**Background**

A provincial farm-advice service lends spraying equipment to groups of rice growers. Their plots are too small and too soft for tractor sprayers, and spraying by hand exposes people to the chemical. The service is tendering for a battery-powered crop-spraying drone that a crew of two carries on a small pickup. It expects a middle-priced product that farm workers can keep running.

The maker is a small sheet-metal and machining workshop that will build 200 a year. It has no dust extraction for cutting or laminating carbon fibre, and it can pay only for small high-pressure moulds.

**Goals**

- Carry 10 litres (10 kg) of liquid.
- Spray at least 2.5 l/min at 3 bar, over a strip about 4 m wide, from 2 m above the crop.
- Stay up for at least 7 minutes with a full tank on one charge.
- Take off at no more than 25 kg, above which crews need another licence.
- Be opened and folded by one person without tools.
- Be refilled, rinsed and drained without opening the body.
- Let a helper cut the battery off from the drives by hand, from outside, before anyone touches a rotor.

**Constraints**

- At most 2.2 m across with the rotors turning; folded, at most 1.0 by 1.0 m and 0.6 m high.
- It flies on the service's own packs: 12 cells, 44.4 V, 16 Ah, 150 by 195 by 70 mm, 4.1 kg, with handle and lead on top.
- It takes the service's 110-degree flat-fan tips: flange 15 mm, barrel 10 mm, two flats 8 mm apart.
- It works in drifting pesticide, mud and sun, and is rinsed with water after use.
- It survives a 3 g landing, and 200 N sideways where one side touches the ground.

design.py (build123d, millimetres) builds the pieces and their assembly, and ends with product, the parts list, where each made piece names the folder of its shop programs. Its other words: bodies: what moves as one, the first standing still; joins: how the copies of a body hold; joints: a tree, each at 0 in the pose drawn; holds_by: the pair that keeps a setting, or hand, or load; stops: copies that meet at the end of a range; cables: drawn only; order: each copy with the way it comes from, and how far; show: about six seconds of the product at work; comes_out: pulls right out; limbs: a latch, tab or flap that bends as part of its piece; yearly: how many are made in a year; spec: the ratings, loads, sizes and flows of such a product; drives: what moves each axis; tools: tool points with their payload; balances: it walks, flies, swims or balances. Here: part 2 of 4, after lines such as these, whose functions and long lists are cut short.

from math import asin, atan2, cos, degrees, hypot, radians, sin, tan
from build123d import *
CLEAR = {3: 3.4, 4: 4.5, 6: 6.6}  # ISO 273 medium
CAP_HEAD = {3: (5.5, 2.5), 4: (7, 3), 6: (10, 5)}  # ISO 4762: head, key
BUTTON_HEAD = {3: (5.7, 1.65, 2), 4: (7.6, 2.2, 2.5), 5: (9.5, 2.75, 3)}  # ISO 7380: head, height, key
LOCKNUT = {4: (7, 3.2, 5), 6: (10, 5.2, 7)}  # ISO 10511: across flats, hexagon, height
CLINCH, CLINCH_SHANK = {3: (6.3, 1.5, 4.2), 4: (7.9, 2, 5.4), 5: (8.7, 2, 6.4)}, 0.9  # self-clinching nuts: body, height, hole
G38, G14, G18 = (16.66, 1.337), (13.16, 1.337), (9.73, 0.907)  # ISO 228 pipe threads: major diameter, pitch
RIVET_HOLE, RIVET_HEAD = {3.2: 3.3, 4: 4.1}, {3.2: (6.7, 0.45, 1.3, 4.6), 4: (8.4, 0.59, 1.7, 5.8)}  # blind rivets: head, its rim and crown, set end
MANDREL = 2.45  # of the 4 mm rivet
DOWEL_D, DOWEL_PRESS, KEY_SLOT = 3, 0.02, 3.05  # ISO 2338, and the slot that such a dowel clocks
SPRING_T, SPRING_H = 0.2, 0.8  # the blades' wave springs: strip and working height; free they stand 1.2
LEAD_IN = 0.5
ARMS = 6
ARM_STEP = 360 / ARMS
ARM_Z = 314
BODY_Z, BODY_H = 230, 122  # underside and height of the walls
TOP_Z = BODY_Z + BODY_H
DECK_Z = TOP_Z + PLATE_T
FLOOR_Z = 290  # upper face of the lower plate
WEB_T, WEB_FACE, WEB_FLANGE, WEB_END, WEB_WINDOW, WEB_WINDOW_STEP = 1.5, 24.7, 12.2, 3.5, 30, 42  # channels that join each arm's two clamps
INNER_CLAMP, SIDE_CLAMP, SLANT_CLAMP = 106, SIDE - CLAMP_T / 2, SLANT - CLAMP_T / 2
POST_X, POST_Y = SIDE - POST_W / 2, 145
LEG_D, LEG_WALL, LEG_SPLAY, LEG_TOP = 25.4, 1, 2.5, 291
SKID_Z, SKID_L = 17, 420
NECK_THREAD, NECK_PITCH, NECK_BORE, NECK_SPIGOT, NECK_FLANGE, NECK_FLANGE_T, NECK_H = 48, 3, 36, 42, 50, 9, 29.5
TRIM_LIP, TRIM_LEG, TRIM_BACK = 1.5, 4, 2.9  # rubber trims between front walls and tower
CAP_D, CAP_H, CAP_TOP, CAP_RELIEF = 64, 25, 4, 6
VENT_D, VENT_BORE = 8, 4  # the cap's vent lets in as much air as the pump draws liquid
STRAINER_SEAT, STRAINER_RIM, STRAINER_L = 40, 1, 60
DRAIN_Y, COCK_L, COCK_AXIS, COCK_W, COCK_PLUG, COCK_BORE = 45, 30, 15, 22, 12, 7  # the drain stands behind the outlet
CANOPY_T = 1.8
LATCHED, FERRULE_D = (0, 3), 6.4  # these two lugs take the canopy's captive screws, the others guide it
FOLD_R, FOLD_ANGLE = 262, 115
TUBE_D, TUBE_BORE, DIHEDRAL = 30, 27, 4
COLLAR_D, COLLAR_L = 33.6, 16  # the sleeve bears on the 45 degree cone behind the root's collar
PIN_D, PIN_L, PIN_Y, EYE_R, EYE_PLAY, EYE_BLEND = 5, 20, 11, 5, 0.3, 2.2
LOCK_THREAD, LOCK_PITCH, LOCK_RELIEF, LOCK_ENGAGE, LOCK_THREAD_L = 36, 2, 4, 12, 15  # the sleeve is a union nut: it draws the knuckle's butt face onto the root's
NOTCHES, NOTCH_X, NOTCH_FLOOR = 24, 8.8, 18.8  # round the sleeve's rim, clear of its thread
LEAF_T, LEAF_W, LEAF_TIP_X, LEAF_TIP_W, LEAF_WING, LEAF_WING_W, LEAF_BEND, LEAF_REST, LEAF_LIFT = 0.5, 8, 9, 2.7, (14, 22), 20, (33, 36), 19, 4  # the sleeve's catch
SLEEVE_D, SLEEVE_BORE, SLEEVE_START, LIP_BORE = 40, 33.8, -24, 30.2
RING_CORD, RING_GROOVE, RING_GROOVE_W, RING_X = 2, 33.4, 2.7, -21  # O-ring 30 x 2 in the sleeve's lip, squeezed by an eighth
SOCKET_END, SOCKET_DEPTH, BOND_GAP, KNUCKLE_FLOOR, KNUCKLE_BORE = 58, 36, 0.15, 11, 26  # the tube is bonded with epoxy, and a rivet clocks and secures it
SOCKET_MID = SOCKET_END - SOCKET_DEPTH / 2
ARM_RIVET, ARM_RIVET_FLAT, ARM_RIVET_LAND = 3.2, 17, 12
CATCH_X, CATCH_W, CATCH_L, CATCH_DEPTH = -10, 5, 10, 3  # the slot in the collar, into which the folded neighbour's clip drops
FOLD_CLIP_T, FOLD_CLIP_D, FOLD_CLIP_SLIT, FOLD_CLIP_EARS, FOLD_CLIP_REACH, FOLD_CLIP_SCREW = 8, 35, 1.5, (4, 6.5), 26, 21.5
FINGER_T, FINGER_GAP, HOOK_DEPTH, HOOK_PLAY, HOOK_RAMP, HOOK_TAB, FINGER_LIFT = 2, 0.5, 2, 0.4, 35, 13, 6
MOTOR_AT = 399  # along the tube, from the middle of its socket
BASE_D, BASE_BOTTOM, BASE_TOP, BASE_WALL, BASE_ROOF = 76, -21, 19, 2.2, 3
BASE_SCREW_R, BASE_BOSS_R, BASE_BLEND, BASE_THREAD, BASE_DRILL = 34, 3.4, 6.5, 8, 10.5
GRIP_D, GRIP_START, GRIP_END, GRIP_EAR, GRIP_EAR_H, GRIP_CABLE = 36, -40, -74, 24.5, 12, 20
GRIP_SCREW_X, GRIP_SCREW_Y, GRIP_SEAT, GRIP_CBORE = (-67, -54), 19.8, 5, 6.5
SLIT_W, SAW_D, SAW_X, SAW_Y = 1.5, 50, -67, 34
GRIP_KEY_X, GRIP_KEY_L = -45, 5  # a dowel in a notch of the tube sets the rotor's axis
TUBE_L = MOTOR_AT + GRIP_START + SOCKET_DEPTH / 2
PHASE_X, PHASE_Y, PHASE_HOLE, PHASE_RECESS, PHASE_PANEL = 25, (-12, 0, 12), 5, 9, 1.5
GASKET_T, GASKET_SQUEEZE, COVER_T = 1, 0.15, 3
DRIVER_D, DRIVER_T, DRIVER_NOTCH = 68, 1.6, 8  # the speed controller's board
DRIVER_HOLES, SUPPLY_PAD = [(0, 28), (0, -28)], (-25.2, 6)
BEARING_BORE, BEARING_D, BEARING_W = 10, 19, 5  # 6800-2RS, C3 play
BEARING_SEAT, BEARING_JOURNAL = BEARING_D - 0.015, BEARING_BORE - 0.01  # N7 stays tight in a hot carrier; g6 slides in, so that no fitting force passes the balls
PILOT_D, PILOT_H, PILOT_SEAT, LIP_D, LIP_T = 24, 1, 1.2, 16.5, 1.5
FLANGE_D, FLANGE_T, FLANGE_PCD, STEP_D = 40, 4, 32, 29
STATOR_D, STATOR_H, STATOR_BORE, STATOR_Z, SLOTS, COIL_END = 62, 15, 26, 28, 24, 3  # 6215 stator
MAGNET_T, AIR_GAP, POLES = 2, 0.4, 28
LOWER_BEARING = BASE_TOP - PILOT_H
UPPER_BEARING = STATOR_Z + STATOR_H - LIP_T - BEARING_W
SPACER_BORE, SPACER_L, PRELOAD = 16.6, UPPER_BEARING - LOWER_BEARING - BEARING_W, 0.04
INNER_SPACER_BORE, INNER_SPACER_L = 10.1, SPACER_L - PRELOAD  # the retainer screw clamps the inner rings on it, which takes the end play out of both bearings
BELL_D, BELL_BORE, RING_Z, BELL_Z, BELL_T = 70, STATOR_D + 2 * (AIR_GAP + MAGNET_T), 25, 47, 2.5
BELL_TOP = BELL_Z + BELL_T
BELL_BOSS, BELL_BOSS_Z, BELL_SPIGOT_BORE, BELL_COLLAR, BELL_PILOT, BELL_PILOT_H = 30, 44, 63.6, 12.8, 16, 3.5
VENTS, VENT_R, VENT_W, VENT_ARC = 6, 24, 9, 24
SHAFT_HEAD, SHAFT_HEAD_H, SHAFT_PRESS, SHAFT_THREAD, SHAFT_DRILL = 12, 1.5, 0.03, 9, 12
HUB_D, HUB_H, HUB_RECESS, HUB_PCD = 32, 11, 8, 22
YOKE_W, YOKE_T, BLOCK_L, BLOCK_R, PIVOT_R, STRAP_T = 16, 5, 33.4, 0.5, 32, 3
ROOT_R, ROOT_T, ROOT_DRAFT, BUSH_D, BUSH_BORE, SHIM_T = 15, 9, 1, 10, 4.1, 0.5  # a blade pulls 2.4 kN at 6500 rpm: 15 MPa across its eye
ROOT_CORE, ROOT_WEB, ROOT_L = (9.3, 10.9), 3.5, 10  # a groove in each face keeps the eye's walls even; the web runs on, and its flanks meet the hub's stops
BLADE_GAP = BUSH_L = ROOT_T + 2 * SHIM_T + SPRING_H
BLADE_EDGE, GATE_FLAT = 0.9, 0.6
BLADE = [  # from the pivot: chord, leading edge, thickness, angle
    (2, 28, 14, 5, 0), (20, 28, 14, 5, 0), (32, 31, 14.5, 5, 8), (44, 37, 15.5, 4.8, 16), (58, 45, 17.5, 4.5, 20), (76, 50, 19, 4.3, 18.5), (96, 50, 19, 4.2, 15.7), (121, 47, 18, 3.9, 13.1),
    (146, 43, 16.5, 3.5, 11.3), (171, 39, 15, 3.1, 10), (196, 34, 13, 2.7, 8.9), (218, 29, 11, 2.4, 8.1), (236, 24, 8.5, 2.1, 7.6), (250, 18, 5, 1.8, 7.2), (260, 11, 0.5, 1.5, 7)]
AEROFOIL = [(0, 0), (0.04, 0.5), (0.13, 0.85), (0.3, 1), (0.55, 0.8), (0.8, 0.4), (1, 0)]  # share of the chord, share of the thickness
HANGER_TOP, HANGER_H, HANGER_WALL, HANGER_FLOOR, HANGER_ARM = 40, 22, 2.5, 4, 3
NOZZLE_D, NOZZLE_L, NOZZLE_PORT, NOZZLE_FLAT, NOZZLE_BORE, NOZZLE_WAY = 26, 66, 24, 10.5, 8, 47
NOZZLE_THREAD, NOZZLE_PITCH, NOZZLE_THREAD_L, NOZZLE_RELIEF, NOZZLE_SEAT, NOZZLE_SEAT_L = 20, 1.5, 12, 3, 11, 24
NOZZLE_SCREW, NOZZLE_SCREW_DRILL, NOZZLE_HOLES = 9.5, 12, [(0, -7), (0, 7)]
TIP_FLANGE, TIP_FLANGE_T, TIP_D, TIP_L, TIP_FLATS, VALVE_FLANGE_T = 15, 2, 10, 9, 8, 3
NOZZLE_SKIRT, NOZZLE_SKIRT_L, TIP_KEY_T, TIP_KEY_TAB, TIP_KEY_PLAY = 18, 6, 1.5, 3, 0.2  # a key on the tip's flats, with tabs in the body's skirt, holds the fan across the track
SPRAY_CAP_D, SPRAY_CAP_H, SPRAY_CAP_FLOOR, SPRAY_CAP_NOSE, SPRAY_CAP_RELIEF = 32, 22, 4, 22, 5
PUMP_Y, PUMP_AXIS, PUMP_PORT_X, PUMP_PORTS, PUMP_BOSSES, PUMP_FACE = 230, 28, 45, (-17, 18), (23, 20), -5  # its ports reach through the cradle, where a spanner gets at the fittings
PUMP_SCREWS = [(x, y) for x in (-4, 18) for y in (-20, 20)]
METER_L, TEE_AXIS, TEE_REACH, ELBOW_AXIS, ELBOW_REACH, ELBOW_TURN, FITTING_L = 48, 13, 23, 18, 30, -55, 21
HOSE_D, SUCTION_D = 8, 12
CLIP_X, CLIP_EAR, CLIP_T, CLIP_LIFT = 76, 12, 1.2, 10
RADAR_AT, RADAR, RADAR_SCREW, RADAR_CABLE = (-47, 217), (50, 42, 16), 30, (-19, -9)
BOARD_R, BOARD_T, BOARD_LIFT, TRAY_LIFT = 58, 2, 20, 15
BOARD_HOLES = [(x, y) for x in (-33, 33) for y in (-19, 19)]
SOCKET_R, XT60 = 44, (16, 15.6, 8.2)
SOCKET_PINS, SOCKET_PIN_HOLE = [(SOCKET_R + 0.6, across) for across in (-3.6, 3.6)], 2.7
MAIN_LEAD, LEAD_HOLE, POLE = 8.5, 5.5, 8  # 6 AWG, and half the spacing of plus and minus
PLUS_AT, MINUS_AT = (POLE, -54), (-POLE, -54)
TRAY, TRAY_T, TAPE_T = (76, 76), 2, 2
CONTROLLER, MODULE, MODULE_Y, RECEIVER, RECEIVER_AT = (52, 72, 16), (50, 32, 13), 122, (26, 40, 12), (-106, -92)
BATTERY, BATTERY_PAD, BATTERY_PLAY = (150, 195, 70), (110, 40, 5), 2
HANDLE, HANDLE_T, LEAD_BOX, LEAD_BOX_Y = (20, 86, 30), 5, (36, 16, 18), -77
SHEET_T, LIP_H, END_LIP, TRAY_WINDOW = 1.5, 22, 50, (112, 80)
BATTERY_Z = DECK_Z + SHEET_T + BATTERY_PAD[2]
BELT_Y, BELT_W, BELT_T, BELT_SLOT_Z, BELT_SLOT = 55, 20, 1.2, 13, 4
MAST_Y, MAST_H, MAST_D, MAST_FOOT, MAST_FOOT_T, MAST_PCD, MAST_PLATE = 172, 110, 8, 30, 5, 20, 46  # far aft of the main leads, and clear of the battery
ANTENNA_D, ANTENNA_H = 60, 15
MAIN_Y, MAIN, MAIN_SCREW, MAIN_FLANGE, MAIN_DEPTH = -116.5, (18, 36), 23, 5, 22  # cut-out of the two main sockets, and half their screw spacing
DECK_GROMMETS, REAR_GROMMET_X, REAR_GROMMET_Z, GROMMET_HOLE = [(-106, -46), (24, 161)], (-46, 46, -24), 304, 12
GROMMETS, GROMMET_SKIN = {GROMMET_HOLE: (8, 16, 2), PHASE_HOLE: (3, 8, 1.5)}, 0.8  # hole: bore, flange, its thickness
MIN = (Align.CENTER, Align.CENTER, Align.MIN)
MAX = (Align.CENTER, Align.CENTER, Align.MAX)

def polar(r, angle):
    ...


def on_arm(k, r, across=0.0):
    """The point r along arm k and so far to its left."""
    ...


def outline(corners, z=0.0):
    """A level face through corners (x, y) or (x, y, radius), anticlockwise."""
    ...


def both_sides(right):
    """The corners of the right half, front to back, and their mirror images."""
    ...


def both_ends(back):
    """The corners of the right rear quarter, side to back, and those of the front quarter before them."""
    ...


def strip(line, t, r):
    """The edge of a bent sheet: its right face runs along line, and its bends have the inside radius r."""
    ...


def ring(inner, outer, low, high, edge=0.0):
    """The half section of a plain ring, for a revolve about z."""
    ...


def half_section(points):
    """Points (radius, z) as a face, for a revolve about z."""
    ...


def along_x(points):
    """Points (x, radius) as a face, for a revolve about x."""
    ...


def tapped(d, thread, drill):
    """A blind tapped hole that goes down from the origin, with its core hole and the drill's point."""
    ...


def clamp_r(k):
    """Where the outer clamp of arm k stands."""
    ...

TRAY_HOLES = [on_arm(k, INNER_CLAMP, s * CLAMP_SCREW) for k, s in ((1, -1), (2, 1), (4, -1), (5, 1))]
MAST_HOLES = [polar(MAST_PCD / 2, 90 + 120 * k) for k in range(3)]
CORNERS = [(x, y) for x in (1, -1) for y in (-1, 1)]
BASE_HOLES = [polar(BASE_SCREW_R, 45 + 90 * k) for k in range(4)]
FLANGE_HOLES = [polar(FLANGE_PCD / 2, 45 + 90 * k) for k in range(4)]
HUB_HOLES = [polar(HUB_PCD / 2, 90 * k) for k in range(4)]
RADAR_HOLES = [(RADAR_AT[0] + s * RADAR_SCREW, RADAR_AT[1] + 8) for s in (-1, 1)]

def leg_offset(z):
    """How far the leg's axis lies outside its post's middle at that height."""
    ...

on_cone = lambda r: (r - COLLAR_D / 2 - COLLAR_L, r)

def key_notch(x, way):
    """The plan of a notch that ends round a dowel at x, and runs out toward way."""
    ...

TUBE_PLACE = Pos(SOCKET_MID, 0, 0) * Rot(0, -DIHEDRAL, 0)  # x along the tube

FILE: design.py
def make_lock_sleeve():
    r, lip, thread, (back, front) = SLEEVE_D / 2, LIP_BORE / 2, LOCK_THREAD / 2, (RING_X - RING_GROOVE_W / 2, RING_X + RING_GROOVE_W / 2)
    with BuildPart() as notch:
        extrude(Pos(0, 0, NOTCH_FLOOR) * key_notch(NOTCH_X, 1), LOCK_RELIEF, dir=(0, 0, 1))
    with BuildPart() as sleeve:
        revolve(along_x([(SLEEVE_START, lip), (SLEEVE_START, r - LEAD_IN), (SLEEVE_START + LEAD_IN, r), (LOCK_ENGAGE - LEAD_IN, r), (LOCK_ENGAGE, r - LEAD_IN), (LOCK_ENGAGE, thread), (0, thread),
                         (0, thread + 0.1), (-LOCK_RELIEF, thread + 0.1), (-LOCK_RELIEF, SLEEVE_BORE / 2), on_cone(SLEEVE_BORE / 2), on_cone(lip),
                         (front, lip), (front, RING_GROOVE / 2), (back, RING_GROOVE / 2), (back, lip)]), Axis.X)
        with Locations(*[Rot(k * 360 / NOTCHES, 0, 0) for k in range(NOTCHES)]):
            add(notch.part, mode=Mode.SUBTRACT)
    return sleeve.part


def make_sleeve_catch():
    """A spring leaf under the arm's rivet. Its tip lies in a notch of the sleeve; a thumb lifts it by a wing. The end of the rivet's flat keeps it from turning."""
    end, (near, far), (high, low) = SOCKET_MID + ARM_RIVET_LAND / 2 - 0.1, LEAF_WING, LEAF_BEND
    half = [(LEAF_TIP_X, -LEAF_TIP_W / 2), (near, -LEAF_TIP_W / 2, 0.8), (near, -LEAF_WING_W / 2, 2), (far, -LEAF_WING_W / 2, 2), (far, -LEAF_W / 2, 2), (end, -LEAF_W / 2)]
    with BuildPart() as leaf:
        extrude(Plane.XZ * strip([(LEAF_TIP_X, LEAF_REST), (high, LEAF_REST), (low, ARM_RIVET_FLAT), (end, ARM_RIVET_FLAT)], LEAF_T, 2 * LEAF_T), LEAF_WING_W, both=True)
        extrude(outline(half + [(x, -y, *r) for x, y, *r in reversed(half)]), SLEEVE_D, dir=(0, 0, 1), mode=Mode.INTERSECT)
        with Locations((SOCKET_MID, 0)):
            Cylinder(RIVET_HOLE[ARM_RIVET] / 2, SLEEVE_D, align=MIN, mode=Mode.SUBTRACT)
    return leaf.part


def make_arm_tube():
    with BuildPart() as tube:
        revolve(along_x([(x - SOCKET_DEPTH / 2, d / 2) for x, d in ((0, TUBE_BORE), (0, TUBE_D), (TUBE_L, TUBE_D), (TUBE_L, TUBE_BORE))]), Axis.X)
        with Locations(Rot(0, DIHEDRAL, 0)):
            Cylinder(RIVET_HOLE[ARM_RIVET] / 2, TUBE_D, align=MIN, mode=Mode.SUBTRACT)
        extrude(key_notch(MOTOR_AT + GRIP_KEY_X - 0.5, 1), TUBE_D, dir=(0, 0, 1), mode=Mode.SUBTRACT)
    return tube.part


FOLDED_TUBE = Pos(FOLD_R, PIN_Y, 0) * Rot(0, 0, FOLD_ANGLE) * Pos(0, -PIN_Y, 0) * TUBE_PLACE
CATCH = (FOLDED_TUBE.inverse() * Rot(0, 0, ARM_STEP) * Pos(FOLD_R + CATCH_X, 0, COLLAR_D / 2)).position  # the next root's slot, seen from the folded tube
FINGER_Z, HOOK_X = CATCH.Z + FINGER_GAP, CATCH.Y - CATCH_W / 2 + HOOK_PLAY


def make_fold_clip():
    """Lies flat, with the tube along z. Its hook rides up the next root's collar and drops into the slot; a thumb lifts it out."""
    top, tip, slit, (upper, lower) = FINGER_Z + FINGER_T, CATCH.Z - HOOK_DEPTH, FOLD_CLIP_SLIT / 2, FOLD_CLIP_EARS
    run, rise = polar(HOOK_TAB, HOOK_RAMP)
    end = HOOK_X + 1 + run
    with BuildPart() as clip:
        with BuildSketch() as plan:
            Circle(FOLD_CLIP_D / 2)
            add(outline([(0, FINGER_Z), (HOOK_X, FINGER_Z), (HOOK_X, tip), (HOOK_X + 1, tip), (end, tip + rise), (end, tip + rise + FINGER_T), (HOOK_X + 2, top), (0, top)]))
            add(outline([(-FOLD_CLIP_REACH, -slit - lower, 1), (0, -slit - lower), (0, slit + upper), (-FOLD_CLIP_REACH, slit + upper, 1)]))
            fillet([v for v in plan.vertices() if abs(hypot(v.X, v.Y) - FOLD_CLIP_D / 2) < 0.01 and v.X > 0 and v.Y > 1], 1)
            Circle(TUBE_D / 2, mode=Mode.SUBTRACT)
            with Locations((-FOLD_CLIP_REACH, 0)):
                Rectangle(FOLD_CLIP_D, FOLD_CLIP_SLIT, mode=Mode.SUBTRACT)
        extrude(amount=FOLD_CLIP_T)
        with Locations(Location((-FOLD_CLIP_SCREW, 0, FOLD_CLIP_T / 2), (-90, 0, 0))):
            Cylinder(3 / 2, FOLD_CLIP_D, align=MAX, mode=Mode.SUBTRACT)
            Cylinder(CLEAR[3] / 2, FOLD_CLIP_D, align=MIN, mode=Mode.SUBTRACT)
    return clip.part


# ================================================================ motor
def base_room():
    """The plan of the speed controller's room, with the four screw bosses."""
    r = BASE_D / 2 - BASE_WALL
    with BuildSketch() as room:
        Circle(r)
        with Locations(*BASE_HOLES):
            Circle(BASE_BOSS_R, mode=Mode.SUBTRACT)
        fillet([v for v in room.vertices() if abs(hypot(v.X, v.Y) - r) < 0.01 and abs(v.Y) > 1], BASE_BLEND)
    return room.sketch


def grip_section():
    """The tube clamp seen along the arm: round, with an ear for its screws."""
    r, corner = GRIP_D / 2, (GRIP_EAR, GRIP_EAR_H / 2)
    touch = polar(r, degrees(atan2(corner[1], corner[0])) + 90 - degrees(asin(r / hypot(*corner))))
    with BuildSketch() as section:
        with BuildLine():
            Polyline((touch[0], -touch[1]), (corner[0], -corner[1]), corner, touch)
            ThreePointArc(touch, (-r, 0), (touch[0], -touch[1]))
        make_face()
    return section.sketch


def make_motor_base():
    with BuildPart() as base:
        with BuildSketch(Plane.XY.offset(BASE_BOTTOM)) as plan:
            Circle(BASE_D / 2)
            add(outline([(GRIP_START, -GRIP_D / 2), (0, -GRIP_D / 2), (0, GRIP_EAR), (GRIP_START, GRIP_EAR)]))
            fillet([v for v in plan.vertices() if GRIP_START + 1 < v.X < 0], BASE_BLEND)
        extrude(amount=BASE_TOP - BASE_BOTTOM)
        extrude(Plane.YZ.offset(GRIP_END) * grip_section(), GRIP_START - GRIP_END, dir=(1, 0, 0))
        extrude(Plane.XY.offset(BASE_BOTTOM) * base_room(), BASE_TOP - BASE_ROOF - BASE_BOTTOM, dir=(0, 0, 1), mode=Mode.SUBTRACT)
        revolve(along_x([(GRIP_END, 0), (GRIP_END, TUBE_D / 2 + LEAD_IN), (GRIP_END + LEAD_IN, TUBE_D / 2), (GRIP_START, TUBE_D / 2), (GRIP_START, GRIP_CABLE / 2), (-BASE_D / 3, GRIP_CABLE / 2), (-BASE_D / 3, 0)]), Axis.X, mode=Mode.SUBTRACT)
        with Locations((0, 0, BASE_TOP)):
            CounterBoreHole(LIP_D / 2, PILOT_D / 2, PILOT_SEAT, 2 * BASE_ROOF)
            with Locations(*FLANGE_HOLES):
                Hole(CLEAR[3] / 2, 2 * BASE_ROOF)
            with Locations(*[(PHASE_X, y) for y in PHASE_Y]):
                CounterBoreHole(PHASE_HOLE / 2, PHASE_RECESS / 2, BASE_ROOF - PHASE_PANEL, 2 * BASE_ROOF)
        with Locations(*[Location((x, y, BASE_BOTTOM), (180, 0, 0)) for x, y in BASE_HOLES]):
            add(tapped(3, BASE_THREAD, BASE_DRILL), mode=Mode.SUBTRACT)
        with Locations(*[(x, GRIP_SCREW_Y) for x in GRIP_SCREW_X]):
            Cylinder(3 / 2, GRIP_D, mode=Mode.SUBTRACT)
            Cylinder(CLEAR[3] / 2, GRIP_D, align=MIN, mode=Mode.SUBTRACT)
            with Locations((0, 0, GRIP_SEAT)):
                Cylinder(GRIP_CBORE / 2, GRIP_D, align=MIN, mode=Mode.SUBTRACT)
        with Locations((GRIP_KEY_X, 0)):
            Cylinder((DOWEL_D - DOWEL_PRESS) / 2, GRIP_D, align=MIN, mode=Mode.SUBTRACT)
        with BuildSketch():
            with Locations((SAW_X - SAW_D / 2, SAW_Y)):
                SlotCenterToCenter(SAW_D, SAW_D)
        extrude(amount=SLIT_W / 2, both=True, mode=Mode.SUBTRACT)
    return base.part


def lid(t, board_hole):
    with BuildPart() as disc:
        Cylinder(BASE_D / 2, t, align=MIN)
        with Locations(*BASE_HOLES):
            Hole(CLEAR[3] / 2)
        with Locations(*DRIVER_HOLES):
            Hole(board_hole / 2)
    return disc.part


def make_motor_cover():
    return lid(COVER_T, 3)


def make_thermal_gasket():
    """Seals the cover, and leads the speed controller's heat into it."""
    return lid(GASKET_T, CLEAR[3])


def make_speed_controller():
    with BuildPart() as board:
        Cylinder(DRIVER_D / 2, DRIVER_T, align=MIN)
        with Locations(*[polar(BASE_SCREW_R + 3, 45 + 90 * k) for k in range(4)]):
            Hole(DRIVER_NOTCH)
        with Locations(*DRIVER_HOLES):
            Hole(3.2 / 2)
    return board.part


CARRIER_SECTION = [
    (BEARING_D / 2 + 0.3, LOWER_BEARING), (PILOT_D / 2 - 0.32, LOWER_BEARING), (PILOT_D / 2 - 0.02, LOWER_BEARING + 0.3), (PILOT_D / 2 - 0.02, BASE_TOP), (FLANGE_D / 2, BASE_TOP), (FLANGE_D / 2, BASE_TOP + FLANGE_T),
    (STEP_D / 2, BASE_TOP + FLANGE_T), (STEP_D / 2, STATOR_Z), (STATOR_BORE / 2 - 0.02, STATOR_Z), (STATOR_BORE / 2 - 0.02, STATOR_Z + STATOR_H - LEAD_IN), (STATOR_BORE / 2 - 0.02 - LEAD_IN, STATOR_Z + STATOR_H),
    (LIP_D / 2, STATOR_Z + STATOR_H), (LIP_D / 2, UPPER_BEARING + BEARING_W), (BEARING_SEAT / 2, UPPER_BEARING + BEARING_W), (BEARING_SEAT / 2, LOWER_BEARING + 0.3)]


def make_stator_carrier():
    with BuildPart() as carrier:
        revolve(half_section(CARRIER_SECTION))
        with Locations(*FLANGE_HOLES):
            Hole(3 / 2)
    return carrier.part


def make_bearing_spacer():
    with BuildPart() as spacer:
        revolve(ring(SPACER_BORE, BEARING_D - 0.1, 0, SPACER_L))
    return spacer.part


INNER_SPACER_SECTION = [  # its rim centres it in the outer spacer until the shaft is in
    (INNER_SPACER_BORE / 2, 0), (BELL_COLLAR / 2, 0), (BELL_COLLAR / 2, 2), (SPACER_BORE / 2 - 0.3, 2), (SPACER_BORE / 2 - 0.3, INNER_SPACER_L - 2),
    (BELL_COLLAR / 2, INNER_SPACER_L - 2), (BELL_COLLAR / 2, INNER_SPACER_L), (INNER_SPACER_BORE / 2, INNER_SPACER_L)]


def make_inner_spacer():
    with BuildPart() as spacer:
        revolve(half_section(INNER_SPACER_SECTION))
    return spacer.part


def make_flux_ring():
    r, bore = BELL_D / 2, BELL_BORE / 2
    with BuildPart() as flux:
        revolve(half_section([(bore, RING_Z), (r - 0.3, RING_Z), (r, RING_Z + 0.3), (r, BELL_Z), (bore + 0.3, BELL_Z), (bore, BELL_Z - 0.3)]))
    return flux.part


SHAFT_TOP, COLLAR_Z = BELL_TOP + BELL_PILOT_H, UPPER_BEARING + BEARING_W - PRELOAD
BELL_SECTION = [
    (BEARING_BORE / 2, COLLAR_Z), (BELL_COLLAR / 2, COLLAR_Z), (BELL_COLLAR / 2, BELL_BOSS_Z), (BELL_BOSS / 2, BELL_BOSS_Z), (BELL_BOSS / 2, BELL_Z), (BELL_SPIGOT_BORE / 2, BELL_Z), (BELL_SPIGOT_BORE / 2, BELL_BOSS_Z),
    (BELL_BORE / 2 - 0.32, BELL_BOSS_Z), (BELL_BORE / 2 - 0.02, BELL_BOSS_Z + 0.3), (BELL_BORE / 2 - 0.02, BELL_Z), (BELL_D / 2, BELL_Z), (BELL_D / 2, BELL_TOP - 1), (BELL_D / 2 - 1, BELL_TOP),
    (BELL_PILOT / 2 - 0.02, BELL_TOP), (BELL_PILOT / 2 - 0.02, SHAFT_TOP - LEAD_IN), (BELL_PILOT / 2 - 0.02 - LEAD_IN, SHAFT_TOP), (BEARING_BORE / 2, SHAFT_TOP)]


def make_bell_cap():
    with BuildPart() as bell:
        revolve(half_section(BELL_SECTION))
        with Locations(*HUB_HOLES):
            Hole(3 / 2)
        with BuildSketch(Plane.XY.offset(BELL_Z)):
            for k in range(VENTS):
                SlotArc(Edge.make_circle(VENT_R, start_angle=(k + 0.5) * 360 / VENTS - VENT_ARC / 2, end_angle=(k + 0.5) * 360 / VENTS + VENT_ARC / 2), VENT_W)
        extrude(amount=2 * BELL_T, both=True, mode=Mode.SUBTRACT)
    return bell.part


SHAFT_END = LOWER_BEARING + 0.2  # short of the ring's face, so that the retainer clamps the ring
SHAFT_SECTION = [
    (0, SHAFT_END), (BEARING_BORE / 2 - LEAD_IN, SHAFT_END), (BEARING_JOURNAL / 2, SHAFT_END + LEAD_IN), (BEARING_JOURNAL / 2, COLLAR_Z), ((BEARING_BORE + SHAFT_PRESS) / 2, COLLAR_Z + LEAD_IN),
    ((BEARING_BORE + SHAFT_PRESS) / 2, SHAFT_TOP), (SHAFT_HEAD / 2, SHAFT_TOP), (SHAFT_HEAD / 2, SHAFT_TOP + SHAFT_HEAD_H), (0, SHAFT_TOP + SHAFT_HEAD_H)]


def make_motor_shaft():
    with BuildPart() as shaft:
        revolve(half_section(SHAFT_SECTION))
        with Locations(Location((0, 0, SHAFT_END), (180, 0, 0))):
            add(tapped(4, SHAFT_THREAD, SHAFT_DRILL), mode=Mode.SUBTRACT)
    return shaft.part


# ================================================================ propeller
def make_propeller_hub():
    """z = 0 is its seat on the bell."""
    with BuildPart() as hub:
        Cylinder(HUB_D / 2, HUB_H, align=MIN)
        with BuildSketch(Plane.XY.offset(HUB_H)):
            SlotCenterToCenter(2 * PIVOT_R, YOKE_W)
        extrude(amount=YOKE_T)
        with BuildSketch(Plane.XY.offset(HUB_H + YOKE_T)):
            RectangleRounded(BLOCK_L, YOKE_W, BLOCK_R)  # its corners stop the blades
        extrude(amount=BLADE_GAP)
        revolve(half_section([(0, 0), (BELL_PILOT / 2 + LEAD_IN, 0), (BELL_PILOT / 2, LEAD_IN), (BELL_PILOT / 2, HUB_RECESS), (0, HUB_RECESS)]), mode=Mode.SUBTRACT)
        with Locations(*HUB_HOLES):
            Hole(3.2 / 2)
        with Locations((-PIVOT_R, 0), (PIVOT_R, 0)):
            Hole(BUSH_BORE / 2)
    return hub.part


def make_hub_strap():
    with BuildPart() as strap:
        with BuildSketch():
            SlotCenterToCenter(2 * PIVOT_R, YOKE_W)
        extrude(amount=STRAP_T)
        with Locations(*HUB_HOLES[::2]):
            Hole(CLEAR[3] / 2)
        with Locations((-PIVOT_R, 0), (PIVOT_R, 0)):
            Hole(4.2 / 2)
    return strap.part


def chord_point(row, share, rise=0.0):
    x, chord, lead, _, angle = row
    y = lead - share * chord
    return Vector(x, y, y * tan(radians(angle)) + rise)


def blade_section(row):
    """A flat-bellied aerofoil with a narrow land at each edge, where the mould parts."""
    camber = 0.5 + 0.35 * min(1, max(0, (row[0] - BLADE[1][0]) / 40))
    back, belly = ([chord_point(row, s, way * (BLADE_EDGE / 2 + part * t * (row[3] - BLADE_EDGE))) for s, t in AEROFOIL] for way, part in ((1, camber), (-1, 1 - camber)))
    spline = lambda points: Edge.make_spline(points, parameters=[s ** 0.7 for s, _ in AEROFOIL])
    return Face(Wire([spline(back), Edge.make_line(back[-1], belly[-1]), spline(belly), Edge.make_line(belly[0], back[0])]))


def make_anticlockwise_blade():
    (inner, outer), floor, top = ROOT_CORE, ROOT_WEB / 2, ROOT_T / 2
    lean = (top - floor) * tan(radians(2 * ROOT_DRAFT))
    with BuildPart() as blade:
        loft([blade_section(row) for row in BLADE])
        with BuildSketch():
            Circle(ROOT_R)
            with Locations((-ROOT_R, 0)):
                Rectangle(2 * GATE_FLAT, 2 * ROOT_R, mode=Mode.SUBTRACT)  # keeps the gate's stub off the hub
        extrude(amount=top, both=True, taper=ROOT_DRAFT)
        extrude(outline([(0, -ROOT_R + 1), (3, -ROOT_R), (ROOT_L + ROOT_R, -ROOT_R, ROOT_R - 1), (ROOT_L + ROOT_R, ROOT_R, ROOT_R - 1), (3, ROOT_R), (0, ROOT_R - 1)]), floor, both=True, taper=ROOT_DRAFT)
        for s in (1, -1):
            revolve(half_section([(inner, s * floor), (outer, s * floor), (outer + lean, s * top), (inner - lean, s * top)]), mode=Mode.SUBTRACT)
        Cylinder(BUSH_D / 2 + 0.1, 2 * ROOT_T, mode=Mode.SUBTRACT)
    return blade.part


def make_clockwise_blade():
    with BuildPart() as blade:
        add(make_anticlockwise_blade())
        mirror(about=Plane.XZ, mode=Mode.REPLACE)
    return blade.part


def make_pivot_bush():
    with BuildPart() as bush:
        revolve(ring(BUSH_BORE, BUSH_D, 0, BUSH_L, 0.3))
    return bush.part


# ================================================================ nozzle
def make_nozzle_hanger():
    """z = 0 lies against the motor's cover."""
    top, foot = HANGER_TOP / 2, NOZZLE_D / 2
    with BuildPart() as hanger:
        with BuildSketch():
            for turn in (45, 135):
                SlotCenterToCenter(2 * BASE_SCREW_R, 9, rotation=turn)
        extrude(amount=-HANGER_ARM)
        for turn in (45, 135):
            rib = half_section([(-BASE_SCREW_R + 5, -HANGER_ARM), (-foot + 1, 4 - HANGER_H), (foot - 1, 4 - HANGER_H), (BASE_SCREW_R - 5, -HANGER_ARM)])
            extrude(Rot(0, 0, turn) * rib, HANGER_WALL / 2, both=True)
        revolve(half_section([(0, 0), (0, -HANGER_H), (foot, -HANGER_H), (top, 0)]))
        revolve(half_section([(0, 0), (0, HANGER_FLOOR - HANGER_H), (foot - 1.5, HANGER_FLOOR - HANGER_H), (top - HANGER_WALL, 0)]), mode=Mode.SUBTRACT)
        with Locations(*NOZZLE_HOLES):
            Hole(CLEAR[4] / 2)
        with Locations(*BASE_HOLES):
            Hole(CLEAR[3] / 2)
        with Locations(Location((0, 0, HANGER_FLOOR - HANGER_H + 2.5), (0, 90, 0))):
            Hole(2)  # drains
    return hanger.part


NOZZLE_NECK, NOZZLE_END = NOZZLE_THREAD_L + NOZZLE_RELIEF - NOZZLE_L, -NOZZLE_L - NOZZLE_SKIRT_L
NOZZLE_SECTION = [
    (0, 0), (0, NOZZLE_WAY - NOZZLE_L + 0.3 * NOZZLE_BORE), (NOZZLE_BORE / 2, NOZZLE_WAY - NOZZLE_L), (NOZZLE_BORE / 2, NOZZLE_SEAT_L - NOZZLE_L), (NOZZLE_SEAT / 2, NOZZLE_SEAT_L - NOZZLE_L), (NOZZLE_SEAT / 2, -NOZZLE_L),
    (TIP_FLANGE / 2 + TIP_KEY_PLAY, -NOZZLE_L), (TIP_FLANGE / 2 + TIP_KEY_PLAY, NOZZLE_END), (NOZZLE_SKIRT / 2, NOZZLE_END),
    (NOZZLE_SKIRT / 2, -NOZZLE_L), (NOZZLE_THREAD / 2, 1 - NOZZLE_L), (NOZZLE_THREAD / 2, NOZZLE_THREAD_L - NOZZLE_L), (NOZZLE_THREAD / 2 - 1.1, NOZZLE_THREAD_L - NOZZLE_L), (NOZZLE_THREAD / 2 - 1.1, NOZZLE_NECK),
    (NOZZLE_D / 2 - 1, NOZZLE_NECK), (NOZZLE_D / 2, NOZZLE_NECK + 1), (NOZZLE_D / 2, 0)]
NOZZLE_LAND = 20


def make_nozzle_body():
    with BuildPart() as body:
        revolve(half_section(NOZZLE_SECTION))
        with Locations(*NOZZLE_HOLES):
            add(tapped(4, NOZZLE_SCREW, NOZZLE_SCREW_DRILL), mode=Mode.SUBTRACT)
        with Locations(Location((-NOZZLE_FLAT, 0, -NOZZLE_PORT), (0, -90, 0))):
            Box(NOZZLE_LAND, NOZZLE_D, NOZZLE_D, align=MIN, mode=Mode.SUBTRACT)
            Cylinder(G18[0] / 2, NOZZLE_FLAT - 2.5, align=MAX, mode=Mode.SUBTRACT)
            Cylinder(8.8 / 2, NOZZLE_FLAT - 1, align=MAX, mode=Mode.SUBTRACT)
        with Locations((0, 0, NOZZLE_END)):
            Box(NOZZLE_D, TIP_KEY_TAB + TIP_KEY_PLAY, 2 * TIP_KEY_T, mode=Mode.SUBTRACT)
    return body.part


def tip_barrel(play):
    """The spray tip's barrel with its two flats, in plan."""
    with BuildSketch() as barrel:
        Circle((TIP_D + play) / 2)
        Rectangle(TIP_FLANGE, TIP_FLATS + play, mode=Mode.INTERSECT)
    return barrel.sketch


def make_tip_key():
    with BuildPart() as key:
        with BuildSketch():
            Circle(TIP_FLANGE / 2)
            Rectangle(NOZZLE_SKIRT - 2 * TIP_KEY_PLAY, TIP_KEY_TAB)
        extrude(amount=TIP_KEY_T)
        extrude(tip_barrel(TIP_KEY_PLAY), TIP_KEY_T, mode=Mode.SUBTRACT)
    return key.part


def make_nozzle_cap():
    """z = 0 is the floor on which the tip's key lies."""
    r, top, thread = SPRAY_CAP_D / 2, SPRAY_CAP_H - SPRAY_CAP_FLOOR, NOZZLE_THREAD / 2
    with BuildPart() as cap:
        revolve(half_section([(TIP_D / 2 + 0.1, -SPRAY_CAP_FLOOR), (SPRAY_CAP_NOSE / 2, -SPRAY_CAP_FLOOR), (r, 2), (r, top - 2), (r - 2, top), (thread, top), (thread, SPRAY_CAP_RELIEF), (thread + 0.2, SPRAY_CAP_RELIEF), (thread + 0.2, 0), (TIP_D / 2 + 0.1, 0)]))
    return cap.part


# ================================================================ electrics and their carriers
def make_power_board():
    with BuildPart() as board:
        extrude(outline([(*polar(BOARD_R / cos(radians(ARM_STEP / 2)), (k + 0.5) * ARM_STEP), 10) for k in range(ARMS)]), BOARD_T)
        with Locations(*BOARD_HOLES):
            Hole(3.2 / 2)
        with Locations(PLUS_AT, MINUS_AT):
            Hole(LEAD_HOLE / 2)
        with Locations(*[on_arm(k, *pin) for k in range(ARMS) for pin in SOCKET_PINS]):
            Hole(SOCKET_PIN_HOLE / 2)
    return board.part


def make_controller_tray():
    with BuildPart() as tray:
        extrude(outline(both_sides(both_ends([(TRAY[0] / 2, BOARD_HOLES[-1][1] + 5, 4), (CONTROLLER[0] / 2, TRAY[1] / 2, 4)]))), TRAY_T)
        with Locations(*BOARD_HOLES):
            Hole(CLEAR[3] / 2)
    return tray.part


TRAY_X, TRAY_Y, TRAY_END = BATTERY[0] / 2 + BATTERY_PLAY + SHEET_T, BATTERY[1] / 2 + BATTERY_PLAY + SHEET_T, 92


def make_battery_tray():
    channel = lambda half: strip([(-half, LIP_H), (-half, 0), (half, 0), (half, LIP_H)], SHEET_T, SHEET_T)
    with BuildPart() as tray:
        extrude(Plane.XZ * channel(TRAY_X), TRAY_END, both=True)
        extrude(Plane.YZ * channel(TRAY_Y), END_LIP / 2, both=True)
        with BuildSketch():
            RectangleRounded(*TRAY_WINDOW, 15)
            with Locations(*TRAY_HOLES):
                Circle(CLEAR[3] / 2)
        extrude(amount=SHEET_T, mode=Mode.SUBTRACT)
        with BuildSketch(Plane.YZ):
            with Locations((-BELT_Y, BELT_SLOT_Z), (BELT_Y, BELT_SLOT_Z)):
                SlotCenterToCenter(BELT_W + 1, BELT_SLOT)
        extrude(amount=TRAY_X, both=True, mode=Mode.SUBTRACT)
    return tray.part


def make_battery_pad():
    with BuildPart() as pad:
        with BuildSketch():
            RectangleRounded(*BATTERY_PAD[:2], 5)
        extrude(amount=BATTERY_PAD[2])
    return pad.part


# ================================================================ bought parts
def key_socket(z, across):
    with BuildSketch(Plane.XY.offset(z)) as key:
        RegularPolygon(across / 2, 6, major_radius=False)
    return key.sketch


def shank(d, length):
    return [(0, -length), (d * 0.38, -length), (d / 2, d * 0.12 - length), (d / 2, 0)]


def make_cap_screw(d, length):
    head, key = CAP_HEAD[d]
    with BuildPart() as screw:
        revolve(half_section([*shank(d, length), (head / 2, 0), (head / 2, 0.9 * d), (head / 2 - 0.1 * d, d), (0, d)]))
        extrude(key_socket(d, key), -0.55 * d, mode=Mode.SUBTRACT)
    return screw.part


def make_button_screw(d, length):
    head, high, key = BUTTON_HEAD[d]
    with BuildPart() as screw:
        with BuildSketch(Plane.XZ):
            with BuildLine():
                Polyline((0.23 * head, high), (0, high), *shank(d, length), (head / 2, 0), (head / 2, 0.15 * high))
                ThreePointArc((head / 2, 0.15 * high), (0.39 * head, 0.65 * high), (0.23 * head, high))
            make_face()
        revolve()
        extrude(key_socket(high, key), -0.6 * high, mode=Mode.SUBTRACT)
    return screw.part


def make_locknut(d):
    across, hexagon, high = LOCKNUT[d]
    with BuildPart() as nut:
        extrude(key_socket(0, across), hexagon)
        with Locations((0, 0, hexagon)):
            Cone(0.47 * across, 0.4 * across, high - hexagon, align=MIN)
        Hole(d / 2)
    return nut.part


def make_clinch_nut(d):
    body, high, hole = CLINCH[d]
    with BuildPart() as nut:
        revolve(half_section([(d / 2, -CLINCH_SHANK), (hole / 2, -CLINCH_SHANK), (hole / 2, 0), (body / 2, 0), (body / 2, high), (d / 2, high)]))
    return nut.part


def make_sleeve_ring():
    """Greased with cone and thread: it keeps spray out, and its drag keeps the unlocked sleeve from sliding about."""
    with BuildPart() as o_ring:
        Torus((TUBE_D + RING_CORD) / 2, RING_CORD / 2)
    return o_ring.part


def make_captive_screw():
    """Its ferrule stays in the canopy, and a spring draws the loosened screw back into it; both are drawn as one"""
    with BuildPart() as screw:
        revolve(half_section([*shank(4, 8)[:3], (2, -CANOPY_T), (FERRULE_D / 2, -CANOPY_T), (FERRULE_D / 2, 0), (5.5, 0), (5.5, 3), (7.5, 3), (8, 3.5), (8, 9), (7.5, 9.5), (0, 9.5)]))
    return screw.part


def make_blind_rivet(d, grip, mandrel=0.0):
    """As set; the head lies on z = 0. Without a mandrel's diameter it is drawn closed."""
    (head, rim, crown, bulb), bore = RIVET_HEAD[d], mandrel / 2
    with BuildPart() as rivet:
        with BuildSketch(Plane.XZ):
            with BuildLine():
                Polyline((head / 2, rim), (head / 2, 0), (d / 2, 0), (d / 2, -grip))
                Spline((d / 2, -grip), (bulb / 2, -grip - 0.4 * d), (0.54 * d, -grip - d), tangents=((1, 0), (-0.2, -1)))
                Polyline((0.54 * d, -grip - d), (bore, -grip - d), (bore, crown))
                ThreePointArc((bore, crown), (0.32 * head, rim + 0.72 * (crown - rim)), (head / 2, rim))
            make_face()
        revolve()
    return rivet.part


def make_rivet_mandrel(d, grip):
    with BuildPart() as mandrel:
        with Locations((0, 0, -grip - d)):
            Cylinder(MANDREL / 2, grip + d + 0.3 * RIVET_HEAD[d][2], align=MIN)
            Cylinder(0.46 * d, 0.4 * d, align=MAX)
        fillet(mandrel.edges().group_by(Axis.Z)[0], 0.25 * d)
    return mandrel.part


def make_wave_spring(bore, outside):
    wave = lambda d: Edge.make_spline([(*polar(d / 2, a), (SPRING_H - SPRING_T) / 2 * (1 + cos(radians(3 * a)))) for a in range(0, 360, 10)], periodic=True)
    with BuildPart() as spring:
        extrude(Face.make_surface_from_curves(wave(bore), wave(outside)), SPRING_T, dir=(0, 0, 1))
    return spring.part


def make_ring(bore, outside, high, edge=0.0):
    with BuildPart() as washer:
        revolve(ring(bore, outside, 0, high, edge))
    return washer.part


def make_dowel(d, length):
    with BuildPart() as pin:
        revolve(ring(0, d, 0, length, d / 10))
    return pin.part


def make_standoff():
    with BuildPart() as post:
        extrude(key_socket(0, 5.5), TRAY_LIFT)
        revolve(half_section([*shank(3, 6), (0, 0)]))
        with Locations((0, 0, TRAY_LIFT)):
            Cylinder(3 / 2, 6, align=MAX, mode=Mode.SUBTRACT)
    return post.part


def make_stator():
    yoke, shoe, pitch = STATOR_BORE / 2 + 4.5, STATOR_D / 2 - 1.2, 360 / SLOTS
    with BuildPart() as stator:
        with BuildSketch(Plane.XY.offset(STATOR_Z)):
            Circle(STATOR_D / 2)
            Circle(STATOR_BORE / 2, mode=Mode.SUBTRACT)
            with PolarLocations(0, SLOTS, start_angle=pitch / 2):
                Polygon((yoke, -0.4), (STATOR_D / 2 + 1, -0.6), (STATOR_D / 2 + 1, 0.6), (yoke, 0.4), align=None, mode=Mode.SUBTRACT)
        extrude(amount=STATOR_H)
        with BuildSketch(Plane.XY.offset(STATOR_Z - COIL_END)):
            with PolarLocations(0, SLOTS):
                Polygon((yoke + 1, -1.8), (shoe - 0.8, -3), (shoe - 0.8, 3), (yoke + 1, 1.8), align=None)
        extrude(amount=STATOR_H + 2 * COIL_END)
    return stator.part

def make_magnet_ring():
    bore = STATOR_D / 2 + AIR_GAP
    with BuildPart() as magnets:
        with BuildSketch(Plane.XY.offset(STATOR_Z)):
            Circle(BELL_BORE / 2 - 0.02)
            Circle(bore, mode=Mode.SUBTRACT)
            with PolarLocations(bore, POLES):
                Rectangle(2 * MAGNET_T - 1, 1.2, mode=Mode.SUBTRACT)
        extrude(amount=STATOR_H)
    return magnets.part


def make_case(size, r):
    """A boxed unit that stands on z = 0."""
    with BuildPart() as case:
        with BuildSketch():
            RectangleRounded(size[0], size[1], r)
        extrude(amount=size[2])
        chamfer(case.faces().sort_by(Axis.Z)[-1].edges(), r / 3)
    return case.part


def make_tape(size):
    with BuildPart() as tape:
        Box(size[0] - 6, size[1] - 6, TAPE_T, align=MIN)
    return tape.part


def make_antenna():
    with BuildPart() as puck:
        Cylinder(ANTENNA_D / 2, ANTENNA_H, align=MIN)
        fillet(puck.edges().sort_by(Axis.Z)[-1], 7)
    return puck.part


def make_antenna_mast():
    with BuildPart() as mast:
        revolve(half_section([(0, 0), (MAST_FOOT / 2, 0), (MAST_FOOT / 2, MAST_FOOT_T), (MAST_D / 2 + 2, MAST_FOOT_T), (MAST_D / 2 + 2, 15), (MAST_D / 2, 15),
                              (MAST_D / 2, MAST_H - 2), (MAST_PLATE / 2, MAST_H - 2), (MAST_PLATE / 2, MAST_H), (0, MAST_H)]))
        with Locations(*MAST_HOLES):
            Cylinder(3 / 2, MAST_FOOT_T, align=MIN, mode=Mode.SUBTRACT)
    return mast.part


def make_battery():
    (wide, long, high), top = HANDLE, BATTERY[2]
    with BuildPart() as pack:
        add(make_case(BATTERY, 6))
        with Locations((0, LEAD_BOX_Y, top)):
            add(make_case(LEAD_BOX, 3))
        extrude(Plane.YZ * strip([(long / 2, top), (long / 2, top + high), (-long / 2, top + high), (-long / 2, top)], HANDLE_T, HANDLE_T), wide / 2, both=True)
    return pack.part


def make_battery_strap():
    """Lies over the battery, and is doubled back through the tray's slots."""
    x, top, low = BATTERY[0] / 2, BATTERY_Z + BATTERY[2] - DECK_Z, BELT_SLOT_Z + BELT_SLOT / 2
    half = [(TRAY_X + BELT_T, LIP_H + 20), (TRAY_X, LIP_H + 20), (TRAY_X, low), (x + BELT_T, low), (x + BELT_T, top + BELT_T, BELT_T + 1)]
    inner = [(x, top, 1), (x, low - BELT_T), (TRAY_X + BELT_T, low - BELT_T)]
    with BuildPart() as strap:
        extrude(Plane.XZ * outline(both_sides(half) + both_sides(inner[::-1])[::-1]), BELT_W / 2, both=True)
    return strap.part


def make_main_socket():
    """A keyed two-pole panel socket: its flange lies on z = 0, its body passes through the panel."""
    with BuildPart() as socket:
        with BuildSketch():
            SlotOverall(2 * MAIN_SCREW + 10, MAIN[0] + 4, rotation=90)
        extrude(amount=MAIN_FLANGE)
        with BuildSketch():
            RectangleRounded(MAIN[0] - 0.4, MAIN[1] - 0.4, 3.5)
        extrude(amount=-MAIN_DEPTH)
        with BuildSketch(Plane.XY.offset(MAIN_FLANGE)):
            add(main_key(0))
        extrude(amount=-12, mode=Mode.SUBTRACT)
        with Locations((0, -MAIN_SCREW), (0, MAIN_SCREW)):
            Hole(3 / 2)
    return socket.part


def main_key(play):
    w, l = MAIN[0] / 2 - 1.6 - play, MAIN[1] / 2 - 2 - play
    return outline(both_sides([(w, -l), (w, l - 2.5), (w - 2.5, l)]))


def make_main_plug(size):
    with BuildPart() as plug:
        add(make_case(size, 5))
        extrude(main_key(-0.02), 11, dir=(0, 0, -1))
    return plug.part


def xt60(inset):
    w, h = XT60[1] / 2 - inset, XT60[2] / 2 - inset
    return outline([(-w, -h), (w - 2, -h), (w, 2 - h), (w, h - 2), (w - 2, h), (-w, h)])


def make_motor_socket():
    """z = 0 is its mouth."""
    with BuildPart() as socket:
        extrude(xt60(0), XT60[0], dir=(0, 0, -1))
        extrude(xt60(1), 7.5, dir=(0, 0, -1), mode=Mode.SUBTRACT)
    return socket.part


def make_motor_plug():
    with BuildPart() as plug:
        extrude(xt60(0), XT60[0], dir=(0, 0, 1))
        extrude(xt60(0.98), 7, dir=(0, 0, -1))
    return plug.part


def make_grommet(panel, hole=GROMMET_HOLE, cable=None):
    """With a cable's diameter it is a blind one, whose skin is pierced and closes round that cable."""
    bore, flange, t = GROMMETS[hole]
    with BuildPart() as grommet:
        with Locations((0, 0, t / 2), (0, 0, -panel - t / 2)):
            Cylinder(flange / 2, t)
        fillet(grommet.edges(), 0.4 * t)
        Cylinder(hole / 2, panel, align=MAX)
        Hole(bore / 2)
        if cable:
            revolve(ring(cable, bore, t - GROMMET_SKIN, t))
    return grommet.part


def make_tower_trim(sheet):
    """Stands on z = 0; the wall's edge lies on x = 0, and the wall toward x."""
    with BuildPart() as trim:
        with BuildSketch():
            with Locations(((TRIM_LEG - TRIM_BACK) / 2, 0)):
                RectangleRounded(TRIM_LEG + TRIM_BACK, sheet + 2 * TRIM_LIP, 1.2)
            with Locations((TRIM_LEG, 0)):
                Rectangle(2 * TRIM_LEG, sheet - 0.1, mode=Mode.SUBTRACT)
        extrude(amount=TOP_Z - FLOOR_Z)
    return trim.part


def make_skid_plug():
    rib = LEG_D / 2 - LEG_WALL + 0.04
    with BuildPart() as plug:
        revolve(half_section([(0, 4), (0, 2), (LEG_D / 2 - 3, 2), (LEG_D / 2 - 3, -12), (LEG_D / 2 - LEG_WALL - 0.5, -12), (rib, -11), (rib, 0), (LEG_D / 2, 0), (LEG_D / 2, 2.5), (LEG_D / 2 - 2, 4)]))
    return plug.part


def make_filler_strainer():
    r = NECK_BORE / 2 - 0.3
    with BuildPart() as basket:
        revolve(half_section([(0, -STRAINER_L), (r - 3, -STRAINER_L), (r, 0), (STRAINER_SEAT / 2 - 0.3, 0), (STRAINER_SEAT / 2 - 0.3, STRAINER_RIM), (r - 1, STRAINER_RIM), (r - 4, 1 - STRAINER_L), (0, 1 - STRAINER_L)]))
        with Locations(*[Location((0, 0, -z * STRAINER_L / 4), (90, turn, 0)) for z in (1, 2, 3) for turn in (0, 90)]):
            Hole(5)  # the mesh in these windows is left out
    return basket.part


def make_cap_vent():
    r, bore = VENT_D / 2, VENT_BORE / 2
    with BuildPart() as vent:
        revolve(half_section([(bore, CAP_TOP + 1), (bore, -7), (bore + 0.6, -7), (r + 0.7, -1), (r + 0.7, 0), (r, 0), (r, CAP_TOP), (r + 2.5, CAP_TOP), (r + 1.5, CAP_TOP + 1)]))
    return vent.part


def stud(thread, length, across, high):
    """The threaded stud and hexagon of a pipe fitting, which seats on z = 0."""
    with BuildPart() as end:
        extrude(key_socket(0, across), high)
        revolve(half_section([(0, -length), (thread[0] / 2 - 0.7, -length), (thread[0] / 2, 0.7 - length), (thread[0] / 2, 0), (0, 0)]))
    return end.part


def push_in(tube, body, length):
    """The half section of a push-in end, from z = 0 to its release collar."""
    return half_section([(0, 0), (body / 2, 0), (body / 2, length - 3), (tube / 2 + 1, length - 3), (tube / 2 + 1, length - 1.8), (tube / 2 + 2, length - 1.8), (tube / 2 + 2, length), (tube / 2 + 0.1, length), (tube / 2 + 0.1, length - 14), (0, length - 14)])


def make_elbow():
    with BuildPart() as elbow:
        add(stud(G38, 8, 20, 6))
        with Locations((0, 0, 6)):
            Cylinder(9.9, ELBOW_AXIS - 6, align=MIN)
        with Locations((0, 0, ELBOW_AXIS)):
            Sphere(10.5)
        with Locations(Location((0, 0, ELBOW_AXIS), (0, 90, 0))):
            add(Solid.revolve(push_in(SUCTION_D, 20.4, ELBOW_REACH), 360, Axis.Z))
            Cylinder(4.1, ELBOW_REACH, align=MIN, mode=Mode.SUBTRACT)
        with Locations((0, 0, ELBOW_AXIS + 4.5)):
            Cylinder(4.2, 2 * ELBOW_AXIS, align=MAX, mode=Mode.SUBTRACT)
    return elbow.part


def make_hose_tee():
    with BuildPart() as tee:
        add(stud(G14, 7, 17, 5))
        Cylinder(6, TEE_AXIS, align=MIN)
        with Locations(*[Location((0, 0, TEE_AXIS), (0, turn, 0)) for turn in (90, -90)]):
            add(Solid.revolve(push_in(HOSE_D, 14, TEE_REACH), 360, Axis.Z))
        with Locations(Location((0, 0, TEE_AXIS), (0, 90, 0))):
            Hole(3)
        with Locations((0, 0, TEE_AXIS)):
            Cylinder(2.9, 2 * TEE_AXIS, align=MAX, mode=Mode.SUBTRACT)
    return tee.part


COCK_SPINDLE = Location((0, 0, COCK_AXIS), (90, 0, 0))


def make_drain_cock():
    with BuildPart() as cock:
        add(stud(G38, 8, 20, 6))
        revolve(half_section([(0, 6), (9.9, 6), (9.9, COCK_L - 6), (5, COCK_L - 6), (5, COCK_L), (0, COCK_L)]))
        with Locations(COCK_SPINDLE):
            Cylinder(COCK_PLUG / 2 + 2, COCK_W)
            Hole(COCK_PLUG / 2)
        Hole(COCK_BORE / 2)
    return cock.part


def make_drain_plug():
    """The cock's plug and handle, along z; it is drawn shut."""
    r, half = COCK_PLUG / 2 - 0.02, COCK_W / 2 + 0.1
    with BuildPart() as plug:
        revolve(half_section([(0, -half - 1.5), (r + 1.5, -half - 1.5), (r + 1.5, -half), (r, -half), (r, half), (r + 1.5, half), (r + 1.5, half + 2), (0, half + 2)]))
        with BuildSketch(Plane.XY.offset(half + 2)):
            SlotOverall(26, 5)
        extrude(amount=9)
        with Locations(Rot(0, 90, 0)):
            Hole(COCK_BORE / 2)
    return plug.part


def make_nozzle_fitting():
    with BuildPart() as fitting:
        add(stud(G18, 6, 14, 5))
        revolve(push_in(HOSE_D, 13.8, FITTING_L))
        Hole(3)
    return fitting.part


def make_flow_meter():
    with BuildPart() as meter:
        add(stud(G38, 8, 20, 7))
        revolve(half_section([(0, 7), (11, 7), (11, 14), (15, 14), (15, 36), (11, 38), (11, METER_L), (G38[0] / 2, METER_L), (G38[0] / 2, METER_L - 10), (0, METER_L - 10)]))
        Hole(4.2)
    return meter.part


def make_pump_body():
    """Motor, eccentric case and diaphragm head along x; it stands on z = 0."""
    with BuildPart() as pump:
        with Locations(Location((-62, 0, PUMP_AXIS), (0, 90, 0))):
            Cylinder(23, 54, align=MIN)
        chamfer(pump.edges().sort_by(Axis.X)[0], 2)
        with BuildSketch(Plane.YZ.offset(-10)):
            with Locations((0, PUMP_AXIS - 1)):
                RectangleRounded(52, 2 * PUMP_AXIS - 2, 2.5)
        extrude(amount=36)
        with BuildSketch(Plane.YZ.offset(26)):
            with Locations((0, PUMP_AXIS)):
                RectangleRounded(60, 2 * PUMP_AXIS - 4, 2.5)
        extrude(amount=35)
        for y, d in zip(PUMP_PORTS, PUMP_BOSSES):
            with Locations((PUMP_PORT_X, y, PUMP_FACE)):
                Cylinder(d / 2, PUMP_AXIS, align=MIN)
        with Locations(Location((0, 0, PUMP_AXIS), (0, 90, 0))):
            add(Solid.revolve(half_section([(0, -62), (3.05, -62), (3.05, -52), (19, -52), (19, -14), (3.05, -14), (3.05, 4), (13, 4), (13, 22), (0, 22)]), 360, Axis.Z), mode=Mode.SUBTRACT)
        with Locations(Location((PUMP_PORT_X, 0, PUMP_AXIS), (0, 90, 0))):
            Cylinder(19, 10, mode=Mode.SUBTRACT)  # the diaphragm chamber; its check valves are left out
        for y, thread in zip(PUMP_PORTS, (G38, G14)):
            with Locations((PUMP_PORT_X, y, PUMP_FACE)):
                Cylinder(thread[0] / 2, 10, align=MIN, mode=Mode.SUBTRACT)
                Cylinder(4, PUMP_AXIS - PUMP_FACE, align=MIN, mode=Mode.SUBTRACT)
        with Locations(*PUMP_SCREWS):
            Cylinder(4 / 2, 11, align=MIN, mode=Mode.SUBTRACT)
    return pump.part


def make_pump_rotor():
    with BuildPart() as rotor:
        revolve(along_x([(-61.5, 0), (-61.5, 3), (-51.9, 3), (-51.9, 18), (-14.1, 18), (-14.1, 3), (8, 3), (8, 0)]), Axis.X)
        with Locations(Location((8, 0, 1.5), (0, 90, 0))):
            Cylinder(10, 10, align=MIN)  # the eccentric
    return rotor.part


def make_radar():
    with BuildPart() as radar:
        add(make_case(RADAR, 5))
        with BuildSketch():
            RectangleRounded(2 * RADAR_SCREW + 10, RADAR[1] - 8, 4)
        extrude(amount=3)
        with Locations(*[(x - RADAR_AT[0], RADAR_AT[1] - y) for x, y in RADAR_HOLES]):
            Hole(CLEAR[4] / 2)
    return radar.part


def make_hose_clip():
    """A P-clip that hangs under z = 0; the hose runs along x."""
    r = HOSE_D / 2 + CLIP_T
    with BuildPart() as clip:
        with BuildSketch(Plane.YZ):
            with Locations((0, -r)):
                Circle(r)
            add(outline([(0, -2 * CLIP_T), (CLIP_EAR + 5, -2 * CLIP_T), (CLIP_EAR + 5, 0), (0, 0)]))
            with Locations((0, -r)):
                Circle(HOSE_D / 2, mode=Mode.SUBTRACT)
        extrude(amount=5, both=True)
        with Locations((0, CLIP_EAR)):
            Hole(CLEAR[4] / 2)
    return clip.part


HOSE_DROP = TUBE_D / 2 + HOSE_D / 2 + 1


def make_hose_tie():
    """A cable tie round the arm tube and the hose under it."""
    def loop(grow):
        big, small = TUBE_D / 2 + grow, HOSE_D / 2 + 0.2 + grow
        lean = degrees(asin((big - small) / HOSE_DROP))
        (x0, y0), (x1, y1) = polar(big, -lean), polar(small, -lean)
        with BuildSketch(Plane.YZ) as band:
            with BuildLine():
                ThreePointArc((x0, y0), (0, big), (-x0, y0))
                ThreePointArc((x1, y1 - HOSE_DROP), (0, -HOSE_DROP - small), (-x1, y1 - HOSE_DROP))
                for s in (1, -1):
                    Line((s * x0, y0), (s * x1, y1 - HOSE_DROP))
            make_face()
        return band.sketch

    with BuildPart() as tie:
        extrude(loop(1.8), 3.8, both=True)
        with Locations((0, TUBE_D / 2 + 3, -2)):
            Box(10, 6, 9)
        extrude(loop(0), 6, both=True, mode=Mode.SUBTRACT)
    return tie.part


def make_drip_valve():
    """Strainer and check valve, with the sealing washer on its flange."""
    with BuildPart() as valve:
        revolve(half_section([(2, 0), (TIP_FLANGE / 2, 0), (TIP_FLANGE / 2, VALVE_FLANGE_T), (NOZZLE_SEAT / 2 - 0.2, VALVE_FLANGE_T), (NOZZLE_SEAT / 2 - 0.2, 6), (4.5, 6), (4.5, NOZZLE_SEAT_L), (2, NOZZLE_SEAT_L)]))
    return valve.part


def make_spray_tip():
    with BuildPart() as tip:
        revolve(half_section([(0.6, -TIP_L), (TIP_D / 2 - 1, -TIP_L), (TIP_D / 2, 1 - TIP_L), (TIP_D / 2, 0), (TIP_FLANGE / 2, 0), (TIP_FLANGE / 2, TIP_FLANGE_T), (2, TIP_FLANGE_T), (2, 4 - TIP_L), (0.6, 2.5 - TIP_L)]))
        with Locations(*[(0, s * (TIP_FLATS + TIP_D) / 2) for s in (-1, 1)]):
            Box(TIP_D, TIP_D, TIP_L, align=MAX, mode=Mode.SUBTRACT)
        extrude(Plane.YZ * outline([(-1, -TIP_L - 0.1), (1, -TIP_L - 0.1), (0, 2 - TIP_L)]), TIP_D, both=True, mode=Mode.SUBTRACT)  # the vee that spreads the fan
    return tip.part


# ================================================================ places
OVER, EVERY = Rot(180, 0, 0), range(ARMS)
at = lambda points, z=0.0: [Pos(x, y, z) for x, y in points]
each = lambda outer, inner: [a * b for a in outer for b in inner]
lifted = lambda places, z: [p * Pos(0, 0, z) for p in places]
turned = lambda places: [p * OVER for p in places]

SPOKES = [Rot(0, 0, k * ARM_STEP) for k in EVERY]
FACING = Location(Plane.YZ)  # z outward along x, y up
CLAMPS = [SPOKES[k] * Pos(r, 0, ARM_Z) * FACING for k in EVERY for r in (INNER_CLAMP, clamp_r(k))]
WEBS = [SPOKES[k] * Pos((INNER_CLAMP + clamp_r(k)) / 2, s * WEB_FACE, (FLOOR_Z + TOP_Z) / 2) * Rot(90 * s, 0, 0) for k in EVERY for s in (-1, 1)]
SHORT_WEBS, LONG_WEBS = ([j for j in range(2 * ARMS) if clamp_r(j // 2) == r] for r in (SIDE_CLAMP, SLANT_CLAMP))
POSTS = [Pos(x * POST_X, y * POST_Y, BODY_Z) * Rot(0, 0, 90 - 90 * x) for x, y in CORNERS]
FEET = [p * Pos(leg_offset(SKID_Z), 0, SKID_Z - BODY_Z) * Rot(0, -LEG_SPLAY, 0) for p in POSTS]
SKIDS = [SPOKES[k] * Pos(POST_X + leg_offset(SKID_Z), 0, SKID_Z) * Rot(0, -LEG_SPLAY, 0) * Rot(90, 0, 0) for k in (0, 3)]
SKID_ENDS = each(SKIDS, [Pos(0, 0, SKID_L / 2), OVER * Pos(0, 0, SKID_L / 2)])
